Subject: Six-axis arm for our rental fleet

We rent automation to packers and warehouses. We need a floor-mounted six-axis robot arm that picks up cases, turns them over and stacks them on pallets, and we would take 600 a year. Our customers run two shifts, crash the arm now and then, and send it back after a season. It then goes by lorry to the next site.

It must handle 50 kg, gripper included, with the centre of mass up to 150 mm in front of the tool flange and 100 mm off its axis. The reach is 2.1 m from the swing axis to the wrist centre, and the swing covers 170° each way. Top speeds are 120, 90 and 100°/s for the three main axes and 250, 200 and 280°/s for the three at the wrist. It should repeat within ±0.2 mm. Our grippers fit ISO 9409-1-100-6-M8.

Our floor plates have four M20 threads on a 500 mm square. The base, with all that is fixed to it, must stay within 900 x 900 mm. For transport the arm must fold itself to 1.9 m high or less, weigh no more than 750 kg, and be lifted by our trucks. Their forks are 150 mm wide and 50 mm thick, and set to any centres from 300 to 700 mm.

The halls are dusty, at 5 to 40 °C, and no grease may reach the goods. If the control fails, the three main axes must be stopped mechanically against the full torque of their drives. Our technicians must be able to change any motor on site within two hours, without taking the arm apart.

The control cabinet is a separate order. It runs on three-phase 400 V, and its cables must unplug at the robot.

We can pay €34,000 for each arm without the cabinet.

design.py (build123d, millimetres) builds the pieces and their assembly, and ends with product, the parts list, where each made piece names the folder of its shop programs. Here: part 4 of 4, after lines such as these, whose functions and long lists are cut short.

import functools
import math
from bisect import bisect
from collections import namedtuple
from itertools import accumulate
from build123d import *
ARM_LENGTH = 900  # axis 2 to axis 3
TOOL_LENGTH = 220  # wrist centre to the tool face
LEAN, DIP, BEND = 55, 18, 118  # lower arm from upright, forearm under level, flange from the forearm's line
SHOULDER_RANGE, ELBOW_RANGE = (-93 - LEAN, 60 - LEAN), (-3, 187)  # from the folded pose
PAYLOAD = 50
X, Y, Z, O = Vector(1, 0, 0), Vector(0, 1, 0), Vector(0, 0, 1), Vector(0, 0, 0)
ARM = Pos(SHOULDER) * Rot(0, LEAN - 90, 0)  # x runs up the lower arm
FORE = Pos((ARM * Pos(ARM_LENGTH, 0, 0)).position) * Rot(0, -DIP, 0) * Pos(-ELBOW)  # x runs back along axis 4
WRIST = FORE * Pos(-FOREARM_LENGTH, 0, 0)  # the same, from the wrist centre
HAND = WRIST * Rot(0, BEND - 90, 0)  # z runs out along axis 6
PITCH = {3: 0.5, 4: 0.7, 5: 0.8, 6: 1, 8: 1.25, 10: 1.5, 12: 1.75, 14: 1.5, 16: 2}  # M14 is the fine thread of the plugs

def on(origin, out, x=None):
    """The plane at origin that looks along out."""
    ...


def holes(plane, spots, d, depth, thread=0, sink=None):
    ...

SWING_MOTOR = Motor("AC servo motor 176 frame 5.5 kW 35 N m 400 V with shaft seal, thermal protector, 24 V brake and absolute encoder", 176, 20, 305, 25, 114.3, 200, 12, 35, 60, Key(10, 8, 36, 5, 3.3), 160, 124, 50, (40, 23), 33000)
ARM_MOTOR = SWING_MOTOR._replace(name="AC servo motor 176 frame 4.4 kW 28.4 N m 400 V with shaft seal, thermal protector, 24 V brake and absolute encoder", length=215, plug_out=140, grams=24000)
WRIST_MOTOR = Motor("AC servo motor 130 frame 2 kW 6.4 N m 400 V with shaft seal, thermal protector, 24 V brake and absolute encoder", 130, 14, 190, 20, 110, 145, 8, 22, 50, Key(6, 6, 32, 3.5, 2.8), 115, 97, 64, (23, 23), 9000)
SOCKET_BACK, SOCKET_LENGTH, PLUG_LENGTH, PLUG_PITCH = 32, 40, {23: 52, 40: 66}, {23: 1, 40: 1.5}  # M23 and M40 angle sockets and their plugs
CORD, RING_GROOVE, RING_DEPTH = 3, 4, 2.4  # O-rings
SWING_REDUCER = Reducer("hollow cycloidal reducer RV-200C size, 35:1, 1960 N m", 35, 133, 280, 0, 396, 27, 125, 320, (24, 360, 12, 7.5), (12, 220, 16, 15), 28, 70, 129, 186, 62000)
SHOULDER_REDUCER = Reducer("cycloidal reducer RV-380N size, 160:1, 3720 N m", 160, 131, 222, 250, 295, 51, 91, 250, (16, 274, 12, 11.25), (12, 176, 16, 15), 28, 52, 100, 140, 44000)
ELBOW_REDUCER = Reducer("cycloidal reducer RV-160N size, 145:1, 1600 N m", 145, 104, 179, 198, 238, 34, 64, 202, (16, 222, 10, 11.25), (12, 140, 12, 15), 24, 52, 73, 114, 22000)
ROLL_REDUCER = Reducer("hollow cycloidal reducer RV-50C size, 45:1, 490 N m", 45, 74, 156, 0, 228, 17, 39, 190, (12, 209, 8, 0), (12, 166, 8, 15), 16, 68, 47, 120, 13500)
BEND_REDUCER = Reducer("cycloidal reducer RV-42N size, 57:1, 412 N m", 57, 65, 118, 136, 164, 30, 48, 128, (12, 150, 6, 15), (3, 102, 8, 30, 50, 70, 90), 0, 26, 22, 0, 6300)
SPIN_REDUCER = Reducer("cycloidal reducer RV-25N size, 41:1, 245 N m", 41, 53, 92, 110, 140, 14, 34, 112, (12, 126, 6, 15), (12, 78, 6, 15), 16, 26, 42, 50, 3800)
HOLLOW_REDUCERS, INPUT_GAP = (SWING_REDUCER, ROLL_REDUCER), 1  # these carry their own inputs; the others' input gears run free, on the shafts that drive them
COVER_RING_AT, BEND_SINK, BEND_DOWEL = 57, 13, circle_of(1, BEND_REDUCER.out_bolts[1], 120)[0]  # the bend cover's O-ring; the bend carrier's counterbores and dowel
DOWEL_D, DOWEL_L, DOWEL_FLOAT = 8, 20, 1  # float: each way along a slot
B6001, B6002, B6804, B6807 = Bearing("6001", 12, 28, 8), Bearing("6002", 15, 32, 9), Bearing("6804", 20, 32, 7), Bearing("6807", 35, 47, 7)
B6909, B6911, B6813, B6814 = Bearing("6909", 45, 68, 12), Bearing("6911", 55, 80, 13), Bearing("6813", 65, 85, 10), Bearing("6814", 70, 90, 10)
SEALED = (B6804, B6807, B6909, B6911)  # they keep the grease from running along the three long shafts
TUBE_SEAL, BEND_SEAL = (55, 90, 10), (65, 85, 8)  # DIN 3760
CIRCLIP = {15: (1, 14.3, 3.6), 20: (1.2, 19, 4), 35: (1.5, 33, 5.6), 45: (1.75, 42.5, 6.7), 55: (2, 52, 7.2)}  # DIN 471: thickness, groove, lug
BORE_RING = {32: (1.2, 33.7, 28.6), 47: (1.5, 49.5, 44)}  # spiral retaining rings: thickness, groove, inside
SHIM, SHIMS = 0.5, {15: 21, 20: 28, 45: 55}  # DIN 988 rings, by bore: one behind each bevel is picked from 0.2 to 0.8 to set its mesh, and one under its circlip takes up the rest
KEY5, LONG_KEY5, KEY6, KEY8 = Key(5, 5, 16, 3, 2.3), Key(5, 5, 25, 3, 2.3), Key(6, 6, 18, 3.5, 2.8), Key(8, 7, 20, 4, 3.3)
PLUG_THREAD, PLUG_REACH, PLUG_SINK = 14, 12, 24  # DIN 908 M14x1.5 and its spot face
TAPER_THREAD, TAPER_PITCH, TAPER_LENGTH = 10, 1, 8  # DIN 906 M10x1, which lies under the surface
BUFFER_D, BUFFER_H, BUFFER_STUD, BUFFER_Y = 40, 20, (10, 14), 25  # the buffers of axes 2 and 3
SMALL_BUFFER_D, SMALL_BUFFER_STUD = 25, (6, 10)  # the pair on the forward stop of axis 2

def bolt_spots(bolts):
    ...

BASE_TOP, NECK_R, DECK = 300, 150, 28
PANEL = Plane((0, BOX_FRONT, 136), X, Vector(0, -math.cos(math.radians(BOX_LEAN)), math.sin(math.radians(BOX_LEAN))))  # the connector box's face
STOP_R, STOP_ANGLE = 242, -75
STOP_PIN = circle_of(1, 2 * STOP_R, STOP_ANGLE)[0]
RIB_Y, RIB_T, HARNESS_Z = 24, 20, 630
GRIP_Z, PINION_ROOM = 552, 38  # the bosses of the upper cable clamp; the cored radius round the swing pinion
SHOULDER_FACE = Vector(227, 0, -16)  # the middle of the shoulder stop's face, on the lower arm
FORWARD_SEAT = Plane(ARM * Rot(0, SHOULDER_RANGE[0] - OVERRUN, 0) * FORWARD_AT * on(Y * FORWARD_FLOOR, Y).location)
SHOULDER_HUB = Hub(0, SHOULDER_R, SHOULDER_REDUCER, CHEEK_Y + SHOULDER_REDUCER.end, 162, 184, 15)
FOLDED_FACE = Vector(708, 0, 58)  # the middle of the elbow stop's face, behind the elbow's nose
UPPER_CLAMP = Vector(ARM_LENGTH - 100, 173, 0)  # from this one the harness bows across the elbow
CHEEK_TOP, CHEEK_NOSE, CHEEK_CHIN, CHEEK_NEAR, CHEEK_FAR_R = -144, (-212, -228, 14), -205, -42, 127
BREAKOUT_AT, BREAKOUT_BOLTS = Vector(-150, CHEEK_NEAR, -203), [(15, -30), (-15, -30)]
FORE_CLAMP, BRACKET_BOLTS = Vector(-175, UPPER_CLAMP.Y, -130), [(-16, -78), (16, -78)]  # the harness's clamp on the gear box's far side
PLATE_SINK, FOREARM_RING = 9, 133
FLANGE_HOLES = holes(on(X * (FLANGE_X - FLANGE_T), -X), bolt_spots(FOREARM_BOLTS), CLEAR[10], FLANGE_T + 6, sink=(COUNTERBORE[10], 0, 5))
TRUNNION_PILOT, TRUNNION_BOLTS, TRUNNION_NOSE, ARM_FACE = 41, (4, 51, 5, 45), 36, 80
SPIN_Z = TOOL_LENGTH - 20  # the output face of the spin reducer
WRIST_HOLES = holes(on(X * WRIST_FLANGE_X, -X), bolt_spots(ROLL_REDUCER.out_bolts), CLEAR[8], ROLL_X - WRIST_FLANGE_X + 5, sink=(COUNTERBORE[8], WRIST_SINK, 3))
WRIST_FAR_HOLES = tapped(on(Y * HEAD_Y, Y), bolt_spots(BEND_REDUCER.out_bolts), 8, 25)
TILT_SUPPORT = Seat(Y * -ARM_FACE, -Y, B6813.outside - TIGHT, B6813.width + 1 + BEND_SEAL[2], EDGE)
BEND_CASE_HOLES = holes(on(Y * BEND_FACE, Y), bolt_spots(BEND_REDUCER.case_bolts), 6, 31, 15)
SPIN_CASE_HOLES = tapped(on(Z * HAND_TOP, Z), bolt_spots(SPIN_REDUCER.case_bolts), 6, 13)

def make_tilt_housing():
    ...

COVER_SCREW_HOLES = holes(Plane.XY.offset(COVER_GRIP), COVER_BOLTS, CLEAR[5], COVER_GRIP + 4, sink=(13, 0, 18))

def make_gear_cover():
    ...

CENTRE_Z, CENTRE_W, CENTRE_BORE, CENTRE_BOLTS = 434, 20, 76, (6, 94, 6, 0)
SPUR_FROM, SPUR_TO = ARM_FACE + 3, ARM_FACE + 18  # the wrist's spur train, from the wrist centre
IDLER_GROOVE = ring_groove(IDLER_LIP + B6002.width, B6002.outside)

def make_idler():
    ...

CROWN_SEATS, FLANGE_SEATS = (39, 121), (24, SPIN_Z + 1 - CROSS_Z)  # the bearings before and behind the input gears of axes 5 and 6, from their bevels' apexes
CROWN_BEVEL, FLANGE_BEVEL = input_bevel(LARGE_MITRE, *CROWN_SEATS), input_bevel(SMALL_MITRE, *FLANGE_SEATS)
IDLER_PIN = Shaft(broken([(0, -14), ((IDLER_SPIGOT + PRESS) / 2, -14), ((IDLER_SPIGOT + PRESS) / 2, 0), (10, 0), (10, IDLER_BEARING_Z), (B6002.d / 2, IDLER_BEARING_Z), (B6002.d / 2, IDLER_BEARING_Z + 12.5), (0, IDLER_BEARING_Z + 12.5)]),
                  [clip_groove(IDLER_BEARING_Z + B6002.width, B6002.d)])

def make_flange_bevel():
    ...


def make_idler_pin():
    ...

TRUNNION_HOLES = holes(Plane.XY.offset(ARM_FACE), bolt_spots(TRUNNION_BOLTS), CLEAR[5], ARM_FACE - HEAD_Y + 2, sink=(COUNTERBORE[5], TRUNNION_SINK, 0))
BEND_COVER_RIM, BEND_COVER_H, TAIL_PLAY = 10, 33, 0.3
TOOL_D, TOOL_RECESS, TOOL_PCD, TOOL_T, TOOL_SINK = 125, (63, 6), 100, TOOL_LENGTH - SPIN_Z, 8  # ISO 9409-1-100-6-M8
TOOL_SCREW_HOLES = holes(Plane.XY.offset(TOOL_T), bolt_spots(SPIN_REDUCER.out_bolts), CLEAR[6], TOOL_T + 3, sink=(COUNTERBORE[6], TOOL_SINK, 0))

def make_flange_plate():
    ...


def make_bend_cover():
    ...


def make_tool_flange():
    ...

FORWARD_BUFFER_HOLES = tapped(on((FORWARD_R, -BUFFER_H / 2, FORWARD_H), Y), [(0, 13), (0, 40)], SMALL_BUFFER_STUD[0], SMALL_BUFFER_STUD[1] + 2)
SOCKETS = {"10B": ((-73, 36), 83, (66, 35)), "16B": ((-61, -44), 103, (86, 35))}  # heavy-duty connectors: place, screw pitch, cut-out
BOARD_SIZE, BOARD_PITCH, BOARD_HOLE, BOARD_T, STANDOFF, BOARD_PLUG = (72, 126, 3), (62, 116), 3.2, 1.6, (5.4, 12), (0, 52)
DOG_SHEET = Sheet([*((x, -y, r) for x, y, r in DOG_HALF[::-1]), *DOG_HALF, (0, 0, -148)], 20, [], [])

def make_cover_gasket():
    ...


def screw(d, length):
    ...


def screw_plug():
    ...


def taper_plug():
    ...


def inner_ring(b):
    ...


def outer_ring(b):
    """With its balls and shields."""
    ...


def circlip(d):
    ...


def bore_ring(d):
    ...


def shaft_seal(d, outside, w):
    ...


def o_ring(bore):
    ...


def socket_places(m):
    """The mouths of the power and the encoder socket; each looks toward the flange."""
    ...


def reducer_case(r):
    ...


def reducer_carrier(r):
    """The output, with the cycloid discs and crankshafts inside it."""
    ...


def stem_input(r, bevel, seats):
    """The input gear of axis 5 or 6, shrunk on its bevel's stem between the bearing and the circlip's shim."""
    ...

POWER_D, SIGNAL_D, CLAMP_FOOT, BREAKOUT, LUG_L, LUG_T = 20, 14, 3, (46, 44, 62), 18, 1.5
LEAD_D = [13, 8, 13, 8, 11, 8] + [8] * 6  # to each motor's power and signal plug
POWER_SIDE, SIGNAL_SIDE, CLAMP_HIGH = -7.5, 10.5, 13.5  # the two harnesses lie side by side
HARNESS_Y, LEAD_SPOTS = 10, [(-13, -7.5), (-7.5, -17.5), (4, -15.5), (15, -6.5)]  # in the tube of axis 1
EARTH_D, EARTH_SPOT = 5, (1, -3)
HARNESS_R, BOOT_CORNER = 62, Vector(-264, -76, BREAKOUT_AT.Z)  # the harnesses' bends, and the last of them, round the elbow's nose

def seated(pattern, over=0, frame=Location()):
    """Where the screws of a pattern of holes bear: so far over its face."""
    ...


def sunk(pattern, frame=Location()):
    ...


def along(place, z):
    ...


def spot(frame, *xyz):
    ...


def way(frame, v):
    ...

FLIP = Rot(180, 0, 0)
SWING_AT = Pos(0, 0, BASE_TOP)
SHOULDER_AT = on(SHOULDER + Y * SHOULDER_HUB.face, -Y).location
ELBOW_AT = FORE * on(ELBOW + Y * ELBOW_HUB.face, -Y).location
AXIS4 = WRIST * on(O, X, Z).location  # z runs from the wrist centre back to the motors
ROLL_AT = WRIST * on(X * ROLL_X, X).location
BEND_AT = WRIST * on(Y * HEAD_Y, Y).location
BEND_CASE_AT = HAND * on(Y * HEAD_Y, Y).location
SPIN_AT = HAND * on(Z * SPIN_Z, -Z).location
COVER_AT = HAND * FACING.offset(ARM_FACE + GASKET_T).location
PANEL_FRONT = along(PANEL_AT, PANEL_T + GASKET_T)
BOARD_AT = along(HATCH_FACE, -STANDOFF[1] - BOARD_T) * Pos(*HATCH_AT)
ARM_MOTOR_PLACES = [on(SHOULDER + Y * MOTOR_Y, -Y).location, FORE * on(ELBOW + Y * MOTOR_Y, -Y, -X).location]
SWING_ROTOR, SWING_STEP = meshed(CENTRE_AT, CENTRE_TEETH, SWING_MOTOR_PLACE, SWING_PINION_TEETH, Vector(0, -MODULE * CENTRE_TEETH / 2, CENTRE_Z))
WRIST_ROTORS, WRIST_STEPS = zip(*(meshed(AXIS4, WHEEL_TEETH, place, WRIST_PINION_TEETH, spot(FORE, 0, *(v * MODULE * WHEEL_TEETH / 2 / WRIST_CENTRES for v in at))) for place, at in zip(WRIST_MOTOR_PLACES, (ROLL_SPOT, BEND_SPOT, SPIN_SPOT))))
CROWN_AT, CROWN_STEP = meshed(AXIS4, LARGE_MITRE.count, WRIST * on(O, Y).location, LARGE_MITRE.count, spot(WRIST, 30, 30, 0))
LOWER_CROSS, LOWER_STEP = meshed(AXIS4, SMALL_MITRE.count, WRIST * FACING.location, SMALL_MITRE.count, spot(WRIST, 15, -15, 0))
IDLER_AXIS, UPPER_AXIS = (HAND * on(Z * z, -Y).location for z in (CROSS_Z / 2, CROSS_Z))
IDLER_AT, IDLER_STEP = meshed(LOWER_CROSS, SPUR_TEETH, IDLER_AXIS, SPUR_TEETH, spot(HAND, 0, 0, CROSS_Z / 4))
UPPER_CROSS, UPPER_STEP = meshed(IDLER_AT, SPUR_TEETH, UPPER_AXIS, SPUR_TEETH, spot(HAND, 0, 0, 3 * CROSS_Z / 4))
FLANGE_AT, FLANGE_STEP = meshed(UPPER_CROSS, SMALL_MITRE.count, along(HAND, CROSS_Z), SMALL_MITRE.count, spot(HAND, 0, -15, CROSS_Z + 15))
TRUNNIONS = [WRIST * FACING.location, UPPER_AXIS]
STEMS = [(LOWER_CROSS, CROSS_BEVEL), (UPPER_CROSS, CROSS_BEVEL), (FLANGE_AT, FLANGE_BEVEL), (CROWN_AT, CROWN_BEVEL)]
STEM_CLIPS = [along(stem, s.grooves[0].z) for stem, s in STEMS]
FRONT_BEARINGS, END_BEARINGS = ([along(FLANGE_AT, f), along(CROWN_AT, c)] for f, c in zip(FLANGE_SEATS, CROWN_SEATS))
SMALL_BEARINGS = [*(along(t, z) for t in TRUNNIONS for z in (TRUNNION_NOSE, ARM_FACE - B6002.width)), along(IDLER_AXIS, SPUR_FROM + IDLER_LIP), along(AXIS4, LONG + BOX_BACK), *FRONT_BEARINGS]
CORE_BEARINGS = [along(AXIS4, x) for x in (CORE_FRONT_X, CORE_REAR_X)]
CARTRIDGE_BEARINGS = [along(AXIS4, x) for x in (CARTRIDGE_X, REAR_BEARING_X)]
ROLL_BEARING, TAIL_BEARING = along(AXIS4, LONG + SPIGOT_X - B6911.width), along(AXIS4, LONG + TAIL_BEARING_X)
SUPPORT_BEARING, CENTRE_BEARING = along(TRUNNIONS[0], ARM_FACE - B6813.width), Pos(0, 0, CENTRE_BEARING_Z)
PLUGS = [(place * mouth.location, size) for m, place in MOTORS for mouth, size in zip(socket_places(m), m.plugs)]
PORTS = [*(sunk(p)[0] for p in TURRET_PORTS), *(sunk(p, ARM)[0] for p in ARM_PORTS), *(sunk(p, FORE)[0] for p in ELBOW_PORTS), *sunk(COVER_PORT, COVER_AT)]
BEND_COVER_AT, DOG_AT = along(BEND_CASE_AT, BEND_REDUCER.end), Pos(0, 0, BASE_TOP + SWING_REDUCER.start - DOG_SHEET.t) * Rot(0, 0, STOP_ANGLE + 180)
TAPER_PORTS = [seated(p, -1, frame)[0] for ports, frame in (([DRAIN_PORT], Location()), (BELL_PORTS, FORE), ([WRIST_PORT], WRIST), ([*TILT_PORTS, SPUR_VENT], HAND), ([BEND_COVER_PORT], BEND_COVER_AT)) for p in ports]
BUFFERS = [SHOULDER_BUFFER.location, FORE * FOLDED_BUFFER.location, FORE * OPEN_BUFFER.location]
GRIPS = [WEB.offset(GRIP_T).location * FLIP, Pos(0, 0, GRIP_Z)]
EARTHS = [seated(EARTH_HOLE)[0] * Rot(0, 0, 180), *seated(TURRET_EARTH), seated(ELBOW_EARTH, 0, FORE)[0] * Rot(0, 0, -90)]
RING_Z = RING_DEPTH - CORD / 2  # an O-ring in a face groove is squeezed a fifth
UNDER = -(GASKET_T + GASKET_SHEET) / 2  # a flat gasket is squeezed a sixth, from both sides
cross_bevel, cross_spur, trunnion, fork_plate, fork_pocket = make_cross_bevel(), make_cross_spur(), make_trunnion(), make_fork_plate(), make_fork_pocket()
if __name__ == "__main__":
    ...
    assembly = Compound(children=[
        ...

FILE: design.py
        *[p * screw(8, 70) for p in seated(WRIST_FAR_HOLES, BEND_REDUCER.width - BEND_SINK, WRIST)],  # Bend carrier screw
        along(BEND_CASE_AT, BEND_REDUCER.end) * make_bend_cover(),  # Bend cover-1
        *[p * screw(6, 40) for p in seated(BEND_CASE_HOLES, BEND_REDUCER.end - BEND_REDUCER.start + BEND_COVER_RIM, HAND)],  # Bend case screw
        HAND * make_tilt_housing(),  # Tilt housing-1
        SUPPORT_BEARING * inner_ring(B6813),  # Bearing 6813 inner-1
        SUPPORT_BEARING * outer_ring(B6813),  # Bearing 6813 outer-1
        along(TRUNNIONS[0], ARM_FACE - TILT_SUPPORT.depth) * shaft_seal(*BEND_SEAL),  # Bend seal-1
        *[p * trunnion for p in TRUNNIONS],  # Trunnion
        *[p * screw(5, 30) for t in TRUNNIONS for p in sunk(TRUNNION_HOLES, t)],  # Trunnion screw
        *[p * cross_bevel for p, _ in STEMS[:2]],  # Cross bevel
        FLANGE_AT * make_flange_bevel(),  # Flange bevel-1
        FLANGE_AT * make_flange_plate(),  # Flange plate-1
        *[along(p, SPUR_FROM) * cross_spur for p, _ in STEMS[:2]],  # Cross spur
        *[p * inner_ring(B6002) for p in SMALL_BEARINGS],  # Bearing 6002 inner
        *[p * outer_ring(B6002) for p in SMALL_BEARINGS],  # Bearing 6002 outer
        *[p * inner_ring(B6001) for p in END_BEARINGS],  # Bearing 6001 inner
        *[p * outer_ring(B6001) for p in END_BEARINGS],  # Bearing 6001 outer
        *[p * circlip(B6002.d) for p in (*STEM_CLIPS, along(IDLER_AXIS, ARM_FACE + IDLER_PIN.grooves[0].z))],  # Circlip 15
        along(IDLER_AXIS, ARM_FACE) * make_idler_pin(),  # Idler pin-1
        along(IDLER_AT, SPUR_FROM) * make_idler(),  # Idler-1
        along(IDLER_AT, SPUR_FROM + IDLER_GROOVE.z) * bore_ring(B6002.outside),  # Retaining ring 32-1
        along(COVER_AT, UNDER) * make_cover_gasket(),  # Cover gasket-1
        COVER_AT * make_gear_cover(),  # Gear cover-1
        *[p * screw(5, 25) for p in seated(COVER_SCREW_HOLES, 0, COVER_AT)],  # Gear cover screw
        SPIN_AT * reducer_case(SPIN_REDUCER),  # Spin reducer case-1
        SPIN_AT * reducer_carrier(SPIN_REDUCER),  # Spin reducer carrier-1
        FLANGE_AT * stem_input(SPIN_REDUCER, FLANGE_BEVEL, FLANGE_SEATS),  # Spin reducer input-1
        along(SPIN_AT, SPIN_REDUCER.ring_at) * o_ring(SPIN_REDUCER.rear - 5),  # Spin reducer O-ring-1
        along(SPIN_AT, RING_Z) * o_ring(SPIN_REDUCER.seal),  # Spin carrier O-ring-1
        *[p * screw(6, 30) for p in seated(SPIN_CASE_HOLES, SPIN_REDUCER.end - SPIN_REDUCER.start, HAND)],  # Spin case screw
        along(HAND, SPIN_Z) * make_tool_flange(),  # Tool flange-1
        *[p * screw(6, 25) for p in sunk(TOOL_SCREW_HOLES, along(HAND, SPIN_Z))],  # Tool flange screw
        *[p * screw_plug() for p in PORTS],  # Grease plug
        *[p * taper_plug() for p in TAPER_PORTS],  # Taper plug
    ])

    TEAL, BLACK = "#16b39b paint", "#24262a paint"

    def every(name, count, first=1):
        return [f"{name}-{k}" for k in range(first, first + count)]

    def nos(name, *numbers):
        return [f"{name}-{k}" for k in numbers]

    def one(*names):
        return [f"{name}-1" for name in names]

    def rings(b, *numbers):
        return [f"Bearing {b.name} {ring}-{k}" for k in numbers or [1] for ring in ("inner", "outer")]

    def motor(kind, k=1, parts=("housing", "stator", "brake", "encoder")):
        return [f"{kind} motor {part}-{k}" for part in parts]

    def unit(kind):
        return one(*(f"{kind} reducer {part}" for part in ("case", "carrier", "input")))

    def thread(d, start, end, male=False, pitch=None):
        return {"male": male, "d": d, "pitch": pitch or PITCH[d], "from": list(start), "to": list(end)}

    def threads(pattern, depth):
        return [thread(pattern.d, p, p - pattern.out * depth) for p in pattern.points]

    def made(material, finish, *names):
        return {name: {"folder": name.lower().replace(" ", "_"), "material": material, "finish": finish} for name in names}

    def bought(what, material, finish, grams, **more):
        return {"bought": what, "material": material, "finish": finish, "grams": round(grams, 1), **more}

    def motor_pieces(kind, m):
        sockets = [thread(size, p.origin, p.origin + p.z_dir * 10, True, PLUG_PITCH[size]) for p, size in zip(socket_places(m), m.plugs)]
        return {f"{kind} motor housing": bought(m.name, "aluminium", "#34353a paint", 0.26 * m.grams, threads=sockets), f"{kind} motor stator": bought(m.name, "electrical steel and copper", "copper", 0.38 * m.grams),
                f"{kind} motor rotor": bought(m.name, "steel and magnets", "steel", 0.22 * m.grams, threads=[thread(m.bolt, Z * -m.reach, Z * (24 - m.reach))]),
                f"{kind} motor brake": bought(m.name, "steel", "blackened steel", 0.13 * m.grams), f"{kind} motor encoder": bought(m.name, "plastic", "black plastic", 0.01 * m.grams)}

    def reducer_pieces(kind, r, finish, sleeve_threads=()):
        tapped_holes = threads(holes(on(O, -Z), bolt_spots(r.out_bolts), r.out_bolts[2], 0), r.depth) if r.depth else []
        pilot, share = r.front if r.ring_at < r.start else r.rear, 0.04 if r in HOLLOW_REDUCERS else 0.03
        return {f"{kind} reducer case": bought(r.name, "steel", finish, 0.4 * r.grams), f"{kind} reducer carrier": bought(r.name, "steel", finish if r in (SWING_REDUCER, ROLL_REDUCER) else "steel", (0.6 - share) * r.grams, threads=tapped_holes),
                f"{kind} reducer input": bought(r.name, "steel", "ground steel", share * r.grams, threads=list(sleeve_threads)), f"{kind} reducer O-ring": {"bought": f"ORING {pilot - 5}x{CORD}", "material": "rubber NBR"},
                **({f"{kind} carrier O-ring": {"bought": f"ORING {r.seal}x{CORD}", "material": "rubber NBR"}} if r.seal else {})}

    SCREWS = {"Cable clamp": (6, 20, 4), "Earth": (6, 12, 3), "Bottom plate": (5, 10, 8), "Stop foot": (10, 30, 2), "Fork": (12, 35, 8), "Connector plate": (6, 16, 6), "Connector": (4, 10, 8), "Service plate": (4, 8, 4), "Board": (3, 8, 4), "Swing carrier": (16, 50, 12), "Swing case": (12, 120, 18),
              "Centre gear": (6, 30, 6), "Stop dog": (12, 140, 6), "Draw": (12, 90, 2), "Swing pinion": (12, 30, 1), "Main motor": (12, 40, 12), "Shoulder case": (12, 60, 16), "Shoulder carrier": (16, 50, 12), "Elbow carrier": (12, 45, 12),
              "Arm stop": (8, 50, 5), "Forward stop": (12, 90, 3), "Harness clamp": (6, 12, 6), "Bracket": (6, 16, 2), "Elbow case": (10, 55, 16), "Breakout": (5, 16, 2), "Motor plate": (8, 30, 13), "Wrist motor": (8, 25, 12), "Wrist pinion": (8, 25, 3), "Forearm": (10, 40, 16),
              "Roll case": (8, 40, 12), "Roll carrier": (8, 35, 12), "Bend carrier": (8, 70, 12), "Bend case": (6, 40, 12), "Trunnion": (5, 30, 8), "Gear cover": (5, 25, 7), "Spin case": (6, 30, 12), "Tool flange": (6, 25, 12)}  # thread, length, count
    PAINTED = ("Arm stop", "Forearm", "Roll case", "Roll carrier", "Bend case", "Gear cover", "Spin case", "Shoulder carrier", "Elbow carrier")  # painted with the robot

    def screws(*groups):
        return [copy for group in groups for copy in every(f"{group} screw", SCREWS[group][2])]

    pieces = {
        **made("ductile iron", BLACK, "Base"),
        **made("ductile iron", TEAL, "Turret", "Lower arm"),
        **made("aluminium A356", TEAL, "Elbow housing", "Forearm", "Wrist body", "Tilt housing", "Gear cover"),
        **made("aluminium 6061-T6", TEAL, "Motor plate", "Bend cover"),
        **made("case-hardening steel 16MnCr5", "steel", "Centre gear", "Swing pinion", "Roll pinion", "Bend pinion", "Spin pinion", "Roll wheel", "Bend wheel", "Spin wheel", "Cross spur", "Idler", "Bend bevel", "Spin bevel", "Crown bevel", "Cross bevel", "Flange bevel"),
        **made("alloy steel 42CrMo4", "steel", "Roll tube", "Bend shaft", "Spin shaft", "Idler pin", "Trunnion"),
        **made("alloy steel 42CrMo4", "zinc steel", "Tool flange", "Stop pin"),
        **made("steel C45", "steel", "Cartridge", "Cable tube", "Crown plate", "Flange plate"),
        **made("steel C45", "zinc steel", "Stop foot"),
        **made("steel C45", TEAL, "Shoulder stop", "Elbow stop", "Forward stop"),
        **made("structural steel S355", BLACK, "Stop dog"),
        **made("mild steel S235", BLACK, "Fork plate", "Fork pocket", "Connector plate", "Service plate", "Bottom plate", "Harness bracket"),
        **made("rubber NBR", "black rubber", "Plate gasket", "Service gasket", "Cover gasket"),
        **made("FR4", "green", "Battery board"),
        **motor_pieces("Swing", SWING_MOTOR), **motor_pieces("Arm", ARM_MOTOR), **motor_pieces("Wrist", WRIST_MOTOR),
        **reducer_pieces("Swing", SWING_REDUCER, "#34353a paint", threads(holes(Plane.XY.offset(CENTRE_Z - BASE_TOP), bolt_spots(CENTRE_BOLTS), 6, 0), 12)),
        **reducer_pieces("Shoulder", SHOULDER_REDUCER, "steel"), **reducer_pieces("Elbow", ELBOW_REDUCER, "steel"),
        **reducer_pieces("Roll", ROLL_REDUCER, TEAL), **reducer_pieces("Bend", BEND_REDUCER, TEAL), **reducer_pieces("Spin", SPIN_REDUCER, TEAL),
        **{f"{group} screw": {"bought": f"ISO4762 M{d}x{length}", **({"finish": TEAL} if group in PAINTED else {})} for group, (d, length, _) in SCREWS.items()},
        **{f"Bearing {b.name} {ring}": bought(f"deep groove ball bearing {b.name}, {b.d} x {b.outside} x {b.width}" + ", sealed 2RS" * (b in SEALED), "bearing steel", "ground steel", share * b.width * (b.outside ** 2 - b.d ** 2))
           for b in (B6001, B6002, B6804, B6807, B6909, B6911, B6813, B6814) for ring, share in (("inner", 0.0016), ("outer", 0.0028))},
        **{f"Circlip {d}": bought(f"shaft circlip DIN 471 {d} x {t}, groove {root} x {t + 0.1:g}", "spring steel", "blackened spring steel", 0.016 * d * t * lug, flexible=True) for d, (t, root, lug) in CIRCLIP.items()},
        **{f"Retaining ring {d}": bought(f"bore circlip, spiral, {d} x {t}, groove {outside} x {t + 0.1:g}", "spring steel", "blackened spring steel", 0.06 * d * t, flexible=True) for d, (t, outside, _) in BORE_RING.items()},
        **{f"{'Long key' if k is LONG_KEY5 else 'Key'} {k.w}x{k.h}": bought(f"parallel key DIN6885 A {k.w} x {k.h} x {k.length}, steel C45", "steel C45", "bright steel", 0.0072 * k.w * k.h * k.length) for k in (KEY5, LONG_KEY5, KEY6, KEY8)},
        **{f"Shim {d}": bought(f"shim ring {d} x {outside} x {SHIM}, steel, DIN 988", "steel", "bright steel", 0.006 * SHIM * (outside ** 2 - d ** 2)) for d, outside in SHIMS.items()},
        "Main motor O-ring": {"bought": f"ORING {SWING_MOTOR.ring}x{CORD}", "material": "rubber NBR"},
        "Wrist motor O-ring": {"bought": f"ORING {WRIST_MOTOR.ring}x{CORD}", "material": "rubber NBR"},
        "Forearm O-ring": {"bought": f"ORING {FOREARM_RING}x{CORD}", "material": "rubber NBR"},
        "Bend cover O-ring": {"bought": f"ORING {BEND_REDUCER.rear - 5}x{CORD}", "material": "rubber NBR"},
        # The wrist body's two side faces have no room for a ring outside their screws. They are sealed with liquid gasket, which is not drawn
        **{name: bought("rotary shaft seal {} x {} x {}, type A, nbr".format(*TUBE_SEAL), "rubber", "black rubber", 60) for name in ("Tube seal", "Roll seal")},
        "Bend seal": bought("rotary shaft seal {} x {} x {}, type A, nbr".format(*BEND_SEAL), "rubber", "black rubber", 36),
        "Dowel": {"bought": f"ISO2338 {DOWEL_D}x{DOWEL_L}"},
        "Grease plug": bought("screw plug DIN908 M14x1.5, steel, hexagon socket 6, with captive sealing ring", "mild steel S235", TEAL, 16, threads=[thread(PLUG_THREAD, Z * -1.5, Z * -PLUG_REACH, True)]),
        "Taper plug": bought("taper screw plug DIN906 M10x1, steel, hexagon socket 5", "mild steel S235", "zinc steel", 4, threads=[thread(TAPER_THREAD, O, Z * -TAPER_LENGTH, True, TAPER_PITCH)]),
        "Buffer": bought(f"polyurethane rubber stop buffer {BUFFER_D} x {BUFFER_H}, 92 Shore A, stud M10", "rubber", "black rubber", 55, threads=[thread(BUFFER_STUD[0], O, Z * -BUFFER_STUD[1], True)]),
        "Small buffer": bought(f"polyurethane rubber stop buffer {SMALL_BUFFER_D} x {BUFFER_H}, 92 Shore A, stud M6", "rubber", "black rubber", 20, threads=[thread(SMALL_BUFFER_STUD[0], O, Z * -SMALL_BUFFER_STUD[1], True)]),
        "Motor plug": bought("circular connector plug M23, keyed, 630 V 30 A", "zinc", "nickel", 110, threads=[thread(23, O, Z * 10, False, PLUG_PITCH[23])]),
        "Power plug": bought("circular connector plug M40, keyed, 630 V 70 A", "zinc", "nickel", 380, threads=[thread(40, O, Z * 10, False, PLUG_PITCH[40])]),
        "Power connector": bought("heavy-duty connector 16B, 40 poles with earth, 500 V 16 A a pole, bulkhead housing with cover", "aluminium", "#9aa0a4 paint", 380),
        "Encoder connector": bought("heavy-duty connector 10B, 42 poles, 250 V 10 A, bulkhead housing with cover", "aluminium", "#9aa0a4 paint", 290),
        "Power connector gasket": bought("flange gasket for a 16B bulkhead housing, nbr", "rubber", "black rubber", 7),
        "Encoder connector gasket": bought("flange gasket for a 10B bulkhead housing, nbr", "rubber", "black rubber", 6),
        "Earth lug": bought("toothed ring cable lug M6, 6 mm2", "copper", "tin", 3),
        "Blanking plug": bought("hole plug 32 mm, domed head 38, panel 0.8 to 3.2", "PA6", "white plastic", 4),
        "Small blanking plug": bought("hole plug 22 mm, domed head 28, panel 0.8 to 3.2", "PA6", "white plastic", 2),
        "Standoff": bought("knurled press-in standoff M3 x 12", "steel", "zinc steel", 1.5, threads=[thread(3, Z * STANDOFF[1], O)]),
        "Cable clamp": bought("split cable clamp plate with strain relief, 7 ways", "PA6", "black plastic", 60),
        "Cable bush": bought("flanged cable bush, push-in, hole 51, bore 47", "PA6", "black plastic", 10),
        "Harness clamp": bought("twin cable saddle clamp 20 and 14 mm", "PA6", "black plastic", 12),
        # The breakout and the clamps come on the harness, which a cable shop makes to the robot's drawing; they are no stock parts
        "Harness breakout": bought("moulded cable breakout with terminal block, 2 to 8", "TPE", "black rubber", 140),
    }

    bodies = {
        "base": one("Base"),
        "turret": [*one("Turret", "Swing reducer case", "Swing reducer O-ring", "Bearing 6814 outer", "Tube seal", "Stop dog", "Shoulder reducer case", "Shoulder reducer O-ring"), *screws("Swing case", "Stop dog", "Shoulder case"),
                   *motor("Swing"), *motor("Arm"), *every("Main motor O-ring", 2), *every("Main motor screw", 8), *every("Motor plug", 2), *every("Power plug", 2), *every("Grease plug", 3), "Earth lug-2", "Earth screw-2",
                   "Buffer-1", "Forward stop-1", *screws("Forward stop"), *every("Small buffer", 2), "Cable clamp-2", *nos("Cable clamp screw", 3, 4)],
        "centre gear": [*one("Swing reducer input", "Centre gear", "Bearing 6814 inner"), *screws("Centre gear")],
        "swing rotor": one("Swing motor rotor", "Swing pinion", "Swing pinion screw"),
        "shoulder rotor": one("Arm motor rotor", "Shoulder reducer input", "Draw screw"),
        "lower arm": [*one("Lower arm", "Shoulder reducer carrier", "Elbow reducer carrier", "Shoulder stop", "Elbow stop", "Shoulder carrier O-ring", "Elbow carrier O-ring"), *screws("Shoulder carrier", "Elbow carrier", "Arm stop"), *every("Grease plug", 4, 4),
                      *every("Harness clamp", 2), *every("Harness clamp screw", 4)],
        "forearm": [*one("Elbow housing", "Elbow reducer case", "Elbow reducer O-ring", "Harness breakout", "Harness bracket", "Motor plate", "Forearm", "Forearm O-ring", "Roll seal", "Roll reducer case", "Roll reducer O-ring", "Bearing 6911 outer"), *every("Dowel", 2),
                    *screws("Elbow case", "Breakout", "Bracket", "Motor plate", "Wrist motor", "Forearm", "Roll case"), *motor("Arm", 2), *(c for k in (1, 2, 3) for c in motor("Wrist", k)), "Main motor O-ring-3", *every("Main motor screw", 4, 9),
                    *every("Wrist motor O-ring", 3), *every("Motor plug", 7, 3), "Power plug-3", *nos("Grease plug", 8, 9), *nos("Taper plug", 2, 3), "Bearing 6002 outer-6", "Earth lug-3", "Earth screw-3",
                    *nos("Buffer", 2, 3), "Harness clamp-3", *nos("Harness clamp screw", 5, 6)],
        "elbow rotor": ["Arm motor rotor-2", "Elbow reducer input-1", "Draw screw-2"],
        "roll rotor": one("Wrist motor rotor", "Roll pinion", "Wrist pinion screw"),
        "bend rotor": ["Wrist motor rotor-2", "Bend pinion-1", "Wrist pinion screw-2"],
        "spin rotor": ["Wrist motor rotor-3", "Spin pinion-1", "Wrist pinion screw-3"],
        "roll tube": [*one("Roll tube", "Roll wheel", "Roll reducer input", "Bearing 6911 inner", "Bearing 6807 outer", "Circlip 55", "Retaining ring 47"), *every("Key 8x7", 2)],
        "wrist": [*one("Wrist body", "Roll reducer carrier", "Roll carrier O-ring", "Cartridge", "Crown plate", "Bend reducer carrier", "Trunnion", "Bearing 6813 inner"), *screws("Roll carrier", "Bend carrier"), *every("Trunnion screw", 4), *every("Bearing 6909 outer", 2),
                  *nos("Bearing 6002 outer", 1, 2, 8), "Dowel-3", "Taper plug-4"],
        "bend shaft": [*one("Bend bevel", "Bend shaft", "Bend wheel", "Bearing 6807 inner", "Circlip 35", "Circlip 45", "Key 6x6"), *every("Shim 45", 2), *every("Bearing 6909 inner", 2), *every("Bearing 6804 outer", 2)],
        "crown bevel": [*one("Crown bevel", "Bend reducer input"), "Long key 5x5-2", "Circlip 15-4", *nos("Shim 15", 4, 8), "Bearing 6002 inner-8", "Bearing 6001 inner-2"],
        "spin shaft": [*one("Spin bevel", "Spin shaft", "Spin wheel", "Circlip 20"), *every("Shim 20", 2), "Long key 5x5-3", *every("Bearing 6804 inner", 2), "Bearing 6002 inner-6"],
        "lower cross": [*one("Cross bevel", "Cross spur", "Key 5x5", "Circlip 15"), *nos("Shim 15", 1, 5), *every("Bearing 6002 inner", 2)],
        "hand": [*one("Tilt housing", "Bend reducer case", "Bend reducer O-ring", "Bend cover", "Bend cover O-ring", "Bearing 6813 outer", "Bend seal", "Idler pin", "Cover gasket", "Gear cover", "Flange plate", "Spin reducer case", "Spin reducer O-ring"), "Trunnion-2",
                 *every("Trunnion screw", 4, 5), *screws("Bend case", "Gear cover", "Spin case"), *nos("Bearing 6002 outer", 3, 4, 7), "Bearing 6002 inner-5", "Bearing 6001 outer-2", "Circlip 15-5", "Grease plug-10", *every("Taper plug", 4, 5)],
        "idler": ["Idler-1", "Bearing 6002 outer-5", "Retaining ring 32-1"],
        "upper cross": ["Cross bevel-2", "Cross spur-2", "Key 5x5-2", "Circlip 15-2", *nos("Shim 15", 2, 6), *nos("Bearing 6002 inner", 3, 4)],
        "flange bevel": [*one("Flange bevel", "Spin reducer input", "Long key 5x5", "Bearing 6001 inner"), "Circlip 15-3", *nos("Shim 15", 3, 7), "Bearing 6002 inner-7"],
        "flange": [*one("Tool flange", "Spin reducer carrier", "Spin carrier O-ring", "Bearing 6001 outer"), *screws("Tool flange")],
    }

    def hinge(name, parent, moves, place, z=0, **more):
        return {"name": name, "type": "hinge", "on": parent, "moves": moves, "at": list(spot(place, 0, 0, z)), "axis": list(way(place, Z)), **more}

    def spins(name, parent, place, z):
        return hinge(name, parent, name, place, z)

    joints = [
        hinge("swing", "base", "turret", SWING_AT, 60, range=[-170, 170]),
        hinge("shoulder", "turret", "lower arm", SHOULDER_AT * FLIP, -60, range=SHOULDER_RANGE),
        hinge("elbow", "lower arm", "forearm", ELBOW_AT * FLIP, -50, range=ELBOW_RANGE),
        hinge("roll", "forearm", "wrist", ROLL_AT, 35, range=[-360, 360]),
        hinge("bend", "wrist", "hand", BEND_AT, 30, range=[-120 - BEND, 120 - BEND]),
        hinge("spin", "hand", "flange", SPIN_AT * FLIP, -25, range=[-360, 360]),
        spins("centre gear", "turret", CENTRE_BEARING, 5), spins("swing rotor", "turret", SWING_ROTOR, 10),
        spins("shoulder rotor", "turret", ARM_MOTOR_PLACES[0], 10), spins("elbow rotor", "forearm", ARM_MOTOR_PLACES[1], 10),
        *(spins(f"{kind} rotor", "forearm", place, 10) for kind, place in zip(("roll", "bend", "spin"), WRIST_ROTORS)),
        spins("roll tube", "forearm", ROLL_BEARING, 6), spins("bend shaft", "wrist", CARTRIDGE_BEARINGS[0], 6), spins("crown bevel", "hand", END_BEARINGS[1], 4),
        spins("spin shaft", "wrist", CORE_BEARINGS[0], 3), spins("lower cross", "wrist", LOWER_CROSS, 40), spins("idler", "hand", IDLER_AT, 90), spins("upper cross", "hand", UPPER_CROSS, 40), spins("flange bevel", "hand", FRONT_BEARINGS[0], 4),
    ]

    def geared(follows, drive, ratio, *between):
        return {"follows": follows, "drive": drive, "ratio": ratio, "between": list(between)}

    def reduced(follows, drive, kind, ratio):
        return {**geared(follows, drive, ratio, f"{kind} reducer input-1", f"{kind} reducer carrier-1"), "unit": True}

    couples = [
        reduced("centre gear", "swing", "Swing", SWING_REDUCER.ratio), geared("swing rotor", "centre gear", SWING_STEP, "Swing pinion-1", "Centre gear-1"),
        reduced("shoulder rotor", "shoulder", "Shoulder", -SHOULDER_REDUCER.ratio), reduced("elbow rotor", "elbow", "Elbow", ELBOW_REDUCER.ratio),
        reduced("roll tube", "roll", "Roll", -ROLL_REDUCER.ratio), geared("roll rotor", "roll tube", WRIST_STEPS[0], "Roll pinion-1", "Roll wheel-1"),
        reduced("crown bevel", "bend", "Bend", -BEND_REDUCER.ratio), geared("bend shaft", "crown bevel", (1 - 1 / BEND_REDUCER.ratio) / CROWN_STEP, "Bend bevel-1", "Crown bevel-1"), geared("bend rotor", "bend shaft", WRIST_STEPS[1], "Bend pinion-1", "Bend wheel-1"),
        reduced("flange bevel", "spin", "Spin", SPIN_REDUCER.ratio), geared("upper cross", "flange bevel", 1 / FLANGE_STEP, "Cross bevel-2", "Flange bevel-1"), geared("idler", "upper cross", 1 / UPPER_STEP, "Idler-1", "Cross spur-2"),
        geared("lower cross", "idler", 1 / IDLER_STEP, "Cross spur-1", "Idler-1"), geared("spin shaft", "lower cross", 1 / LOWER_STEP, "Spin bevel-1", "Cross bevel-1"), geared("spin rotor", "spin shaft", WRIST_STEPS[2], "Spin pinion-1", "Spin wheel-1"),
    ]

    def drive(joint, kind, k, rated, peak, speed, **more):
        return {"joint": joint, "by": motor(kind, k, ("stator", "rotor")), "rated": rated, "peak": peak, "speed": speed, "brake": True, **more}

    # Each rating is the lower of the reducer's own and the motor's torque times the ratio at 75 to 82%; the motors turn 3000 rpm at most.
    # Motor 6 turns with the roll as well as with the bend
    drives = [drive("swing", "Swing", 1, 1960, 4900, 120), drive("shoulder", "Arm", 1, 3720, 9300, 90), drive("elbow", "Arm", 2, 1600, 4000, 100),
              drive("roll", "Wrist", 1, 330, 980, 250), drive("bend", "Wrist", 2, 410, 1020, 200, **{"with": "roll"}), drive("spin", "Wrist", 3, 245, 610, 280, **{"with": "bend"})]

    SEATS = [("Bearing 6814 inner-1", "Swing reducer input-1"), ("Tube seal-1", "Turret-1"), ("Bend seal-1", "Tilt housing-1"), ("Bearing 6813 outer-1", "Tilt housing-1"), ("Bearing 6813 inner-1", "Trunnion-1"),
             ("Bearing 6909 outer-1", "Cartridge-1"), ("Roll seal-1", "Forearm-1"), ("Cable bush-1", "Base-1"),
             ("Bearing 6002 outer-7", "Flange plate-1"), ("Bearing 6002 outer-8", "Crown plate-1"), ("Flange plate-1", "Tilt housing-1"), ("Crown plate-1", "Wrist body-1"),
             ("Spin reducer input-1", "Flange bevel-1"), ("Bend reducer input-1", "Crown bevel-1"),
             ("Roll wheel-1", "Roll tube-1"), ("Bend wheel-1", "Bend shaft-1"), ("Spin wheel-1", "Spin shaft-1"), *zip(every("Cross spur", 2), every("Cross bevel", 2)),
             ("Cable tube-1", "Base-1"), ("Stop pin-1", "Stop foot-1"), ("Idler pin-1", "Tilt housing-1"), *((c, "Service plate-1") for c in every("Standoff", 4))]
    joins = [*([*pair, "press"] for pair in SEATS), *([c, "Service plate-1", "snap"] for c in one("Blanking plug", "Small blanking plug")),
             *([f"Fork pocket-{k + 1}", f"Fork plate-{k // 2 + 1}", "weld"] for k in range(4))]  # MAG fillet welds

    BACK, TOOL, FRONT, KEYS = way(FORE, X), way(HAND, Z), PANEL.z_dir, way(AXIS4, X)

    def put(copies, direction=None, travel=0, **more):
        copies = [copies] if isinstance(copies, str) else copies
        return {"put": copies, **({"from": list(direction), "travel": travel} if direction else {}), **more}

    def group(name, *steps):
        return {"group": name, "steps": list(steps)}

    def sidelong(name, pattern, frame, back):
        """Screws round the forearm's axis come in from the side, then go home."""
        return [put(f"{name} screw-{k}", path=[list(-BACK * back), list(way(frame, Vector(0, p.Y, p.Z)))]) for k, p in enumerate(pattern.points, 1)]

    def reducer_group(kind, direction, *more):
        second = "Bend cover O-ring-1" if kind == "Bend" else f"{kind} carrier O-ring-1"
        return group(f"{kind} reducer", put(unit(kind)), put(f"{kind} reducer O-ring-1", direction, 90), put(second, -direction, 30), *more)

    def motor_group(name, kind, k, ring, out, *pinion_and_screw):
        return group(name, put(motor(kind, k, ("housing", "stator", "brake", "encoder", "rotor"))), put(ring, -out, 80), *(put(c, -out, 130) for c in pinion_and_screw))

    def cross_group(k):
        return group(f"cross pinion {k}", put(f"Trunnion-{k}"), put(rings(B6002, 2 * k - 1), Y, 30), put(rings(B6002, 2 * k), -Y, 30), put(f"Shim 15-{k}", Y, 10), put(f"Cross bevel-{k}", Y, 90), put(f"Key 5x5-{k}", way(STEMS[k - 1][0], X), 15))

    def stem_steps(k, kind):
        """An input bevel takes its shim and bearing plate, and goes into its reducer's input gear."""
        out, side = (way(STEMS[k + 1][0], v) for v in (Z, X))
        return [group(f"stem {k}", put(f"{kind} plate-1"), put(rings(B6002, k + 6), -out, 20), put(f"Shim 15-{k + 2}", -out, 10), put(f"{kind} bevel-1", -out, 110), put(f"Long key 5x5-{k}", side, 15)),
                put(f"@stem {k}", -out, 110), put(f"Shim 15-{k + 6}", out, 40), put(f"Circlip 15-{k + 2}", out, 40), put(rings(B6001, k), out, 20)]

    def plug_steps(name, size):
        places = [(k, p) for k, (p, s) in enumerate(PLUGS) if s == size]
        return [put(f"{name}-{n}", path=[list(way(p, Z) * 14), list(way(p, Y) * -100)] if k > 1 else [[0, 0, -70], [-20, 0, 0], [0, -260, 0]]) for n, (k, p) in enumerate(places, 1)]

    order = [
        put("Base-1"), put("Cable tube-1", Z, 60),
        group("turret", put("Turret-1"), put("Tube seal-1", -Z, 130),
              reducer_group("Swing", Z, put("Centre gear-1", Z, 110), put(screws("Centre gear"), Z, 110), put(rings(B6814), Z, 20)), put("@Swing reducer", -Z, 130), put("Stop dog-1", -Z, 40), put(screws("Swing case", "Stop dog"), -Z, 160)),
        put("@turret", Z, 280), put(screws("Swing carrier"), -Z, 340), put("Cable bush-1", -Z, 300),
        put("Cable clamp-1", -Y, 160), put(nos("Cable clamp screw", 1, 2), -Y, 160), put("Earth lug-1", -Y, 160), put("Earth screw-1", -Y, 160),
        put("Cable clamp-2", path=[[0, 0, 20], [0, -260, 0]]), put(nos("Cable clamp screw", 3, 4), Z, 400),
        put("Bottom plate-1", -Z, 40), put(screws("Bottom plate"), -Z, 40), put("Earth lug-2", -Y, 30), put("Earth screw-2", -Y, 30),
        motor_group("motor 1", "Swing", 1, "Main motor O-ring-1", Z, "Swing pinion-1", "Swing pinion screw-1"), put("@motor 1", path=[[0, 0, 140], [0, -260, 0]]), put(every("Main motor screw", 4), Z, 400),
        group("stop", put("Stop foot-1"), put("Stop pin-1", Z, 80)), put("@stop", path=[[0, 0, 50], [0, -90, 0]]), put(screws("Stop foot"), Z, 40), put("Buffer-1", way(BUFFERS[0], Z), 40),
        reducer_group("Shoulder", -Y), put("@Shoulder reducer", Y, 300), put(screws("Shoulder case"), Y, 120),
        group("forward stop", put("Forward stop-1"), put(every("Small buffer", 2), FORWARD_SEAT.y_dir, 30)), put("@forward stop", Y, 120), put(screws("Forward stop"), Y, 140),
        motor_group("motor 2", "Arm", 1, "Main motor O-ring-2", -Y), put("@motor 2", -Y, 110), put(every("Main motor screw", 4, 5), -Y, 280), put("Draw screw-1", Y, 200),
        group("lower arm", put("Lower arm-1"), put(one("Shoulder stop", "Elbow stop"), -Y, 60), put(screws("Arm stop"), -Y, 80)), put("@lower arm", Y, 160), put(screws("Shoulder carrier"), Y, 90),
        group("elbow", put("Elbow housing-1"), *(put(f"Buffer-{k + 1}", way(BUFFERS[k], Z), 40) for k in (1, 2)), reducer_group("Elbow", -Y), put("@Elbow reducer", Y, 220), put(screws("Elbow case"), Y, 100),
              motor_group("motor 3", "Arm", 2, "Main motor O-ring-3", -Y), put("@motor 3", -Y, 180), put(every("Main motor screw", 4, 9), -Y, 280), put("Draw screw-2", Y, 200)),
        put("@elbow", -Y, 220), put(screws("Elbow carrier"), Y, 80),
        group("forearm", put("Forearm-1"), group("roll tube", put("Roll tube-1"), put(rings(B6911), BACK, 80), put("Key 8x7-2", KEYS, 20)), put("@roll tube", BACK, 500),
              put("Roll seal-1", -BACK, 80), put("Key 8x7-1", path=[list(KEYS * 20), list(-BACK * 60)])),
        put("Forearm O-ring-1", -BACK, 20), put("@forearm", -BACK, 90), *sidelong("Forearm", FLANGE_HOLES, FORE, 200),
        reducer_group("Roll", BACK), put("@Roll reducer", -BACK, 80), put(screws("Roll case"), -BACK, 70),
        group("cartridge", put("Cartridge-1"), put(rings(B6909, 1), -BACK, 30), put(rings(B6909, 2), BACK, 100),
              group("bevels", put("Bend bevel-1"), put(rings(B6804, 1), -BACK, 30), put(rings(B6804, 2), BACK, 90), put("Shim 20-1", -BACK, 20), put("Spin bevel-1", -BACK, 120), put("Shim 20-2", BACK, 80), put("Circlip 20-1", BACK, 80), put("Shim 45-1", BACK, 120)),
              put("@bevels", -BACK, 130), put("Shim 45-2", BACK, 90), put("Circlip 45-1", BACK, 90)),
        group("wrist", put("Wrist body-1"), put("@cartridge", BACK, 190)), put("@wrist", -BACK, 30), *sidelong("Roll carrier", WRIST_HOLES, WRIST, 50),
        put("Tilt housing-1", TOOL, 200),
        reducer_group("Bend", -Y, put("Dowel-3", -Y, 30), *stem_steps(2, "Crown")), put("@Bend reducer", Y, 90), put(screws("Bend carrier"), Y, 90), put("Bend cover-1", Y, 40), put(screws("Bend case"), Y, 60),
        cross_group(1), put("@cross pinion 1", -Y, 90), put(every("Trunnion screw", 4), -Y, 60), put("Bend seal-1", -Y, 60), put(rings(B6813), -Y, 50),
        cross_group(2), put("@cross pinion 2", -Y, 90), put(every("Trunnion screw", 4, 5), -Y, 60), put("Idler pin-1", -Y, 40),
        put(every("Cross spur", 2), -Y, 40), put(nos("Shim 15", 5, 6), -Y, 20), put(every("Circlip 15", 2), -Y, 20),
        group("idler", put("Idler-1"), put(rings(B6002, 5), -Y, 25), put("Retaining ring 32-1", -Y, 15)), put("@idler", -Y, 40), put("Circlip 15-5", -Y, 20),
        put("Cover gasket-1", -Y, 40), put("Gear cover-1", -Y, 40), put(screws("Gear cover"), -Y, 50),
        reducer_group("Spin", -TOOL, *stem_steps(1, "Flange")), put("@Spin reducer", TOOL, 70), put(screws("Spin case"), TOOL, 60), put("Tool flange-1", TOOL, 30), put(screws("Tool flange"), TOOL, 40),
        put("Roll wheel-1", BACK, 130), put("Circlip 55-1", BACK, 90),
        group("bend shaft", put("Bend shaft-1"), put(rings(B6807), BACK, 50), put("Key 6x6-1", KEYS, 20)), put("@bend shaft", BACK, 1000), put("Retaining ring 47-1", BACK, 80), put("Bend wheel-1", BACK, 80), put("Circlip 35-1", BACK, 60),
        group("spin shaft", put("Spin shaft-1"), put("Long key 5x5-3", KEYS, 20), put("Spin wheel-1", BACK, 50), put(rings(B6002, 6), BACK, 20)), put("@spin shaft", BACK, 1000),
        put(every("Dowel", 2), BACK, 30), put("Motor plate-1", path=[list(BACK * 20), list(way(FORE, Z) * 300)]), put(screws("Motor plate"), BACK, 50),
        *(step for k, kind in enumerate(("Roll", "Bend", "Spin"), 1) for step in (motor_group(f"motor {k + 3}", "Wrist", k, f"Wrist motor O-ring-{k}", BACK, f"{kind} pinion-1", f"Wrist pinion screw-{k}"),
                                                                                   put(f"@motor {k + 3}", BACK, 350), put(every("Wrist motor screw", 4, 4 * k - 3), BACK, 240))),
        put("Harness bracket-1", Y, 30), put(screws("Bracket"), Y, 40), put(every("Harness clamp", 3), Y, 30), put(screws("Harness clamp"), Y, 40),
        put("Harness breakout-1", -Y, 120), put(screws("Breakout"), -Y, 120), put("Earth lug-3", -Y, 120), put("Earth screw-3", -Y, 120),
        *plug_steps("Power plug", 40), *plug_steps("Motor plug", 23),
        *(put(f"Grease plug-{k}", way(p, Z), 25) for k, p in enumerate(PORTS, 1)), *(put(f"Taper plug-{k}", way(p, Z), 20) for k, p in enumerate(TAPER_PORTS, 1)),
        put("Plate gasket-1", FRONT, 40), put("Connector plate-1", FRONT, 40), put(screws("Connector plate"), FRONT, 40),
        put(one("Power connector gasket", "Encoder connector gasket", "Service gasket"), FRONT, 20), put(one("Power connector", "Encoder connector"), FRONT, 50), put(screws("Connector"), FRONT, 60),
        group("service plate", put("Service plate-1"), put(every("Standoff", 4), FRONT, 20), put(one("Blanking plug", "Small blanking plug"), FRONT, 20), put("Battery board-1", -FRONT, 20), put(screws("Board"), -FRONT, 20)),
        put("@service plate", FRONT, 50), put(screws("Service plate"), FRONT, 30),
        *(step for k, out in ((1, X), (2, -X)) for step in (group(f"fork {k}", put(f"Fork plate-{k}"), put(every("Fork pocket", 2, 2 * k - 1), Z, 20)), put(f"@fork {k}", out, 140))), put(screws("Fork"), Z, 50),
    ]

    def cable(d, radius, *corners):
        """Straights from corner to corner (body, point), joined by arcs; a third entry is that corner's own radius, or marks a point that is fast on a straight, or a bend that hangs free."""
        ways = [(b[1] - a[1]).normalized() for a, b in zip(corners, corners[1:])]
        through = [(corners[0][0], corners[0][1], ways[0])]
        for (owner, at, *own), u, v in zip(corners[1:], ways, ways[1:]):
            if own == ["fast"]:
                through.append((owner, at, v))
            elif own != ["free"]:
                reach = (own[0] if own else radius) * math.tan(math.radians(u.get_angle(v)) / 2)
                through += [(through[-1][0], at - u * reach, u), (owner, at + v * reach, v)]
        through.append((corners[-1][0], corners[-1][1], ways[-1]))
        return {"d": d, "finish": "black rubber", "through": [[owner, [round(c, 2) for c in at], [round(c, 4) for c in to]] for owner, at, to in through]}

    def riding(owner, frame, *points):
        return [(owner, spot(frame, *p[:3]), *p[3:]) for p in points]

    def behind(size, across, depth=0):
        """A pole on the back of a base connector."""
        return ("base", spot(PANEL_FRONT, SOCKETS[size][0][0] + across, SOCKETS[size][0][1], -22 - depth))

    def plug_end(k, beyond=0):
        return ("turret" if k < 4 else "forearm", spot(PLUGS[k][0], 0, 0, PLUG_LENGTH[PLUGS[k][1]] + beyond))

    def riser(size, across, x, y):
        """From a base connector to the lower clamp, round a slack loop and up the tube to the turret's clamp.
        The swing twists the 740 or more between the clamps by 230 degrees a metre; the cables are torsion types for 360"""
        loop = [spot(GRIPS[0], 0, 0, 0), spot(GRIPS[0], 0, 0, 50), Vector(0, 80, 4), Vector(0, 80, 174), Vector(0, 0, 226), Z * GRIP_Z]
        ways = [Vector(0, b.Y - a.Y, b.Z - a.Z).normalized() for a, b in zip(loop, loop[1:])]
        corners = [("base", at + X * x + (u + v).cross(X) * y / (1 + u.dot(v)), HARNESS_R + 12 + math.copysign(1, u.cross(v).X) * y) for at, u, v in zip(loop[1:], ways, ways[1:])]
        return [behind(size, across), behind(size, across, 25), *riding("base", GRIPS[0], (x, y, -25)), *corners, ("turret", Vector(x, y, GRIP_Z), "fast")]

    def harness(d, size, across, side):
        """In a chafing sleeve: round the shoulder to the clamp on its axis, through the lower arm and out at its far side, across the elbow, and under the forearm to the breakout.
        Nothing slides: the 340 between the two clamps at the elbow bend like a hinge, to a radius of 3.4 diameters at the least"""
        high, inside, bow = SHOULDER_HUB.far + CLAMP_HIGH, 132, UPPER_CLAMP.Y + CLAMP_HIGH
        over = bow + 30 * (side > 0)  # both bows are equally long, so the inner one rides over the outer
        route = [*riding("turret", Location(), (side, HARNESS_Y, HARNESS_Z), (side, 225 + side, HARNESS_Z), (-310 - side / 2, 215 + side / 2, 530 - side)),
                 *riding("lower arm", ARM, (-175 - side, high, side, "free"), (-40, high, side, "fast"), (208, high, side), (280, inside, side), (660, inside, side), (735, bow, side), (UPPER_CLAMP.X + 16, bow, side)),
                 *riding("forearm", ARM, (ARM_LENGTH - 6 + 0.6 * side, over, side, 76 - side)),
                 *riding("forearm", FORE, (-26 + 0.6 * side, over, FORE_CLAMP.Z - side, 76 - side), (FORE_CLAMP.X + 24, bow, FORE_CLAMP.Z - side), (-272, bow, FORE_CLAMP.Z - side), (-270, 96 + side, FORE_CLAMP.Z - 8 - side),
                         *((x, y, BREAKOUT_AT.Z - side) for x, y in ((BOOT_CORNER.X, 10), (BOOT_CORNER.X, BOOT_CORNER.Y), (BREAKOUT_AT.X - BREAKOUT[0] / 2, BOOT_CORNER.Y))))]
        return cable(d, 3.1 * d, *riser(size, across, side, HARNESS_Y), *(c if len(c) > 2 else (*c, HARNESS_R) for c in route))

    def turret_lead(k, size, across, *points):
        at, z = LEAD_SPOTS[k], (606, 592, 622, 636)[k]
        return cable(LEAD_D[k], 3.1 * LEAD_D[k], *riser(size, across, *at), *riding("turret", Location(), (*at, z), (-86, -34, z), *points), plug_end(k, 46 if k > 1 else 70), plug_end(k))

    def elbow_lead(k, x, y, *points):
        return cable(LEAD_D[k], 3.1 * LEAD_D[k], *riding("forearm", FORE, (x, y, BREAKOUT_AT.Z - BREAKOUT[1] / 2), *points), plug_end(k, 42), plug_end(k))

    def earth_lead(owner, lug, *corners):
        ends = [(owner, spot(lug, 0, LUG_L + beyond, EARTH_D / 2)) for beyond in (19, 0)]
        return {**cable(EARTH_D, 16, *corners, *ends), "finish": "#9acd32 plastic"}

    # Supply, all from the controller's cabinet through the two base connectors:
    # - 3 x 400 V from six servo drives, which also guard against overload: power connector, then a lead of its own to the power plug of motors 1 and 2,
    #   and the power harness, breakout and a lead to the power plug of each motor on the elbow. Rated, and for a second at peak: motor 1 takes 13 and 32 A,
    #   and motor 2 17 and 41 A, on cores of 4 mm2; motor 3 8 and 20 A, on 2.5 mm2; each wrist motor 6 and 19 A, on 1 mm2.
    #   Motors 1 to 3 have plugs of 70 A, the wrist motors of 30 A. In the power connector each phase has poles of 16 A side by side:
    #   three for motor 2 (48 A) and two for every other motor (32 A), which makes 39 of its 40.
    # - Earth: a core of each power lead ends on its motor's frame. Base, turret and elbow housing each have a screw of their own, with a lead of 6 mm2
    #   from the power connector or the breakout. A tail of the power harness ends under a screw of the lower arm's clamp; it is not drawn
    # - 24 V, 1 A for each brake, from the drives' brake outputs through the safety relay: 12 poles of the encoder connector, a link to the back
    #   of the power connector, and two more cores of each power lead. The stop button on the cabinet opens that relay, which cuts the drives and lets the springs set the brakes.
    # - 5 V, 0.15 A and a serial pair for each absolute encoder: 24 poles of the encoder connector, signal harness and leads to the signal plugs.
    #   The six thermal protectors lie in one loop through the same leads, on 2 poles.
    # - 3.6 V, 0.3 mA from the battery board to the encoders' turn counters while the cabinet is off: its lead joins the encoder connector's back,
    #   where one pole tells the controller the cells' voltage, which makes 39 of its 42.
    cables = [
        harness(POWER_D, "16B", 3, POWER_SIDE), harness(SIGNAL_D, "10B", 24, SIGNAL_SIDE),
        turret_lead(0, "16B", -36, (-124, -96, 604)), turret_lead(1, "10B", -20, (-118, -146, 586)),
        turret_lead(2, "16B", -23, (-156, -80, 640), (-156, -80, 800), (-170, -84, 862)), turret_lead(3, "10B", -10, (-142, -68, 650), (-144, -70, 810), (-190, -74, 890)),
        elbow_lead(4, -142, -58, (-138, -60, -330), (-98, -98, -438)), elbow_lead(5, -134, -66, (-131, -70, -324), (-90, -90, -400)),
        elbow_lead(6, -134, -78, (-128, -80, -252), (-102, -148, -246), (-58, -148, 0), (-58, 14, 0), (-60, 16, 76)),
        elbow_lead(7, -143, -78, (-128, -90, -244), (-103, -150, -214), (-72, -148, 0), (-72, 16, 0), (-72, 18, 84)),
        elbow_lead(8, -161, -94, (-158, -96, -262), (-131, -168, -258)), elbow_lead(9, -152, -94, (-149, -96, -260), (-122, -168, -256)),
        elbow_lead(10, -143, -94, (-140, -96, -258), (-113, -168, -254)), elbow_lead(11, -134, -94, (-125, -112, -256), (-104, -168, -252)),
        cable(5, 18, *riding("base", BOARD_AT, (*BOARD_PLUG, -8), (*BOARD_PLUG, -50)), behind("10B", 10, 42), behind("10B", 10)),
        cable(7, 22, behind("10B", 2), behind("10B", 2, 30), behind("16B", 28, 30), behind("16B", 28)),
        earth_lead("base", EARTHS[0], behind("16B", 38), behind("16B", 38, 70)),
        earth_lead("turret", EARTHS[1], *riser("16B", 17, *EARTH_SPOT), ("turret", Vector(*EARTH_SPOT, spot(EARTHS[1], 0, LUG_L + 19, 0).Z))),
        earth_lead("forearm", EARTHS[2], *riding("forearm", FORE, (BREAKOUT_AT.X, CHEEK_NEAR - 16, BREAKOUT_AT.Z - BREAKOUT[1] / 2))),
    ]

    product = {
        "name": "Six-axis handling and palletizing robot, 50 kg, 2.1 m",
        "yearly": 600,
        "pieces": pieces, "bodies": bodies, "joins": joins, "joints": joints, "couples": couples, "drives": drives, "order": order, "cables": cables,
        "tools": [{"on": "Tool flange-1", "at": list(spot(HAND, 0, 0, TOOL_LENGTH)), "payload_kg": PAYLOAD}],
        "stands": False, "mounted": ["Base-1"],
        "show": [{"move": {"shoulder": -50, "elbow": 55, "bend": -195}, "seconds": 1.4},
                 {"move": {"swing": 55, "shoulder": -90, "elbow": 70, "bend": -170}, "seconds": 1.2},
                 {"move": {"shoulder": -60, "elbow": 65, "bend": -195}, "seconds": 0.7},
                 {"move": {"swing": -50, "roll": 25, "spin": 180}, "seconds": 1.3},
                 {"move": {"shoulder": -100, "elbow": 95, "roll": 0, "bend": -185}, "seconds": 0.9},
                 {"move": {"swing": 0, "shoulder": 0, "elbow": 0, "bend": 0, "spin": 0}, "seconds": 1.5}],
        "spec": {"grams": 620000, "volts": 400, "watts": 20300, "mates": [["Tool flange-1", f"PCD {TOOL_PCD}"]],
                 # The drives' peak torques against their stops, and the robot's weight on the forks of a truck.
                 "loads": [{"on": "Stop pin-1", "newtons": 20300, "way": [1, 0, 0], "at": [*STOP_PIN, DOG_AT.position.Z + DOG_SHEET.t / 2]},
                           {"on": "Stop dog-1", "newtons": 20300, "way": list(way(DOG_AT, Y)), "at": list(spot(DOG_AT, STOP_R, -20, DOG_SHEET.t / 2))},
                           {"on": "Shoulder stop-1", "newtons": 41000, "way": list(way(ARM, Z)), "at": list(spot(ARM, *(SHOULDER_FACE + Y * BUFFER_Y)))},
                           {"on": "Forward stop-1", "newtons": 79000, "way": list(-FORWARD_SEAT.y_dir), "at": list(FORWARD_SEAT.from_local_coords(sum(FORWARD_BUFFER_HOLES.points, O) / 2))},  # with the arm's weight
                           {"on": "Elbow stop-1", "newtons": 21000, "way": list(way(ARM, -Z)), "at": list(spot(ARM, *(FOLDED_FACE + Y * BUFFER_Y)))},
                           *({"on": c, "newtons": 1650, "way": [0, 0, 1]} for c in every("Fork pocket", 4))]},
    }
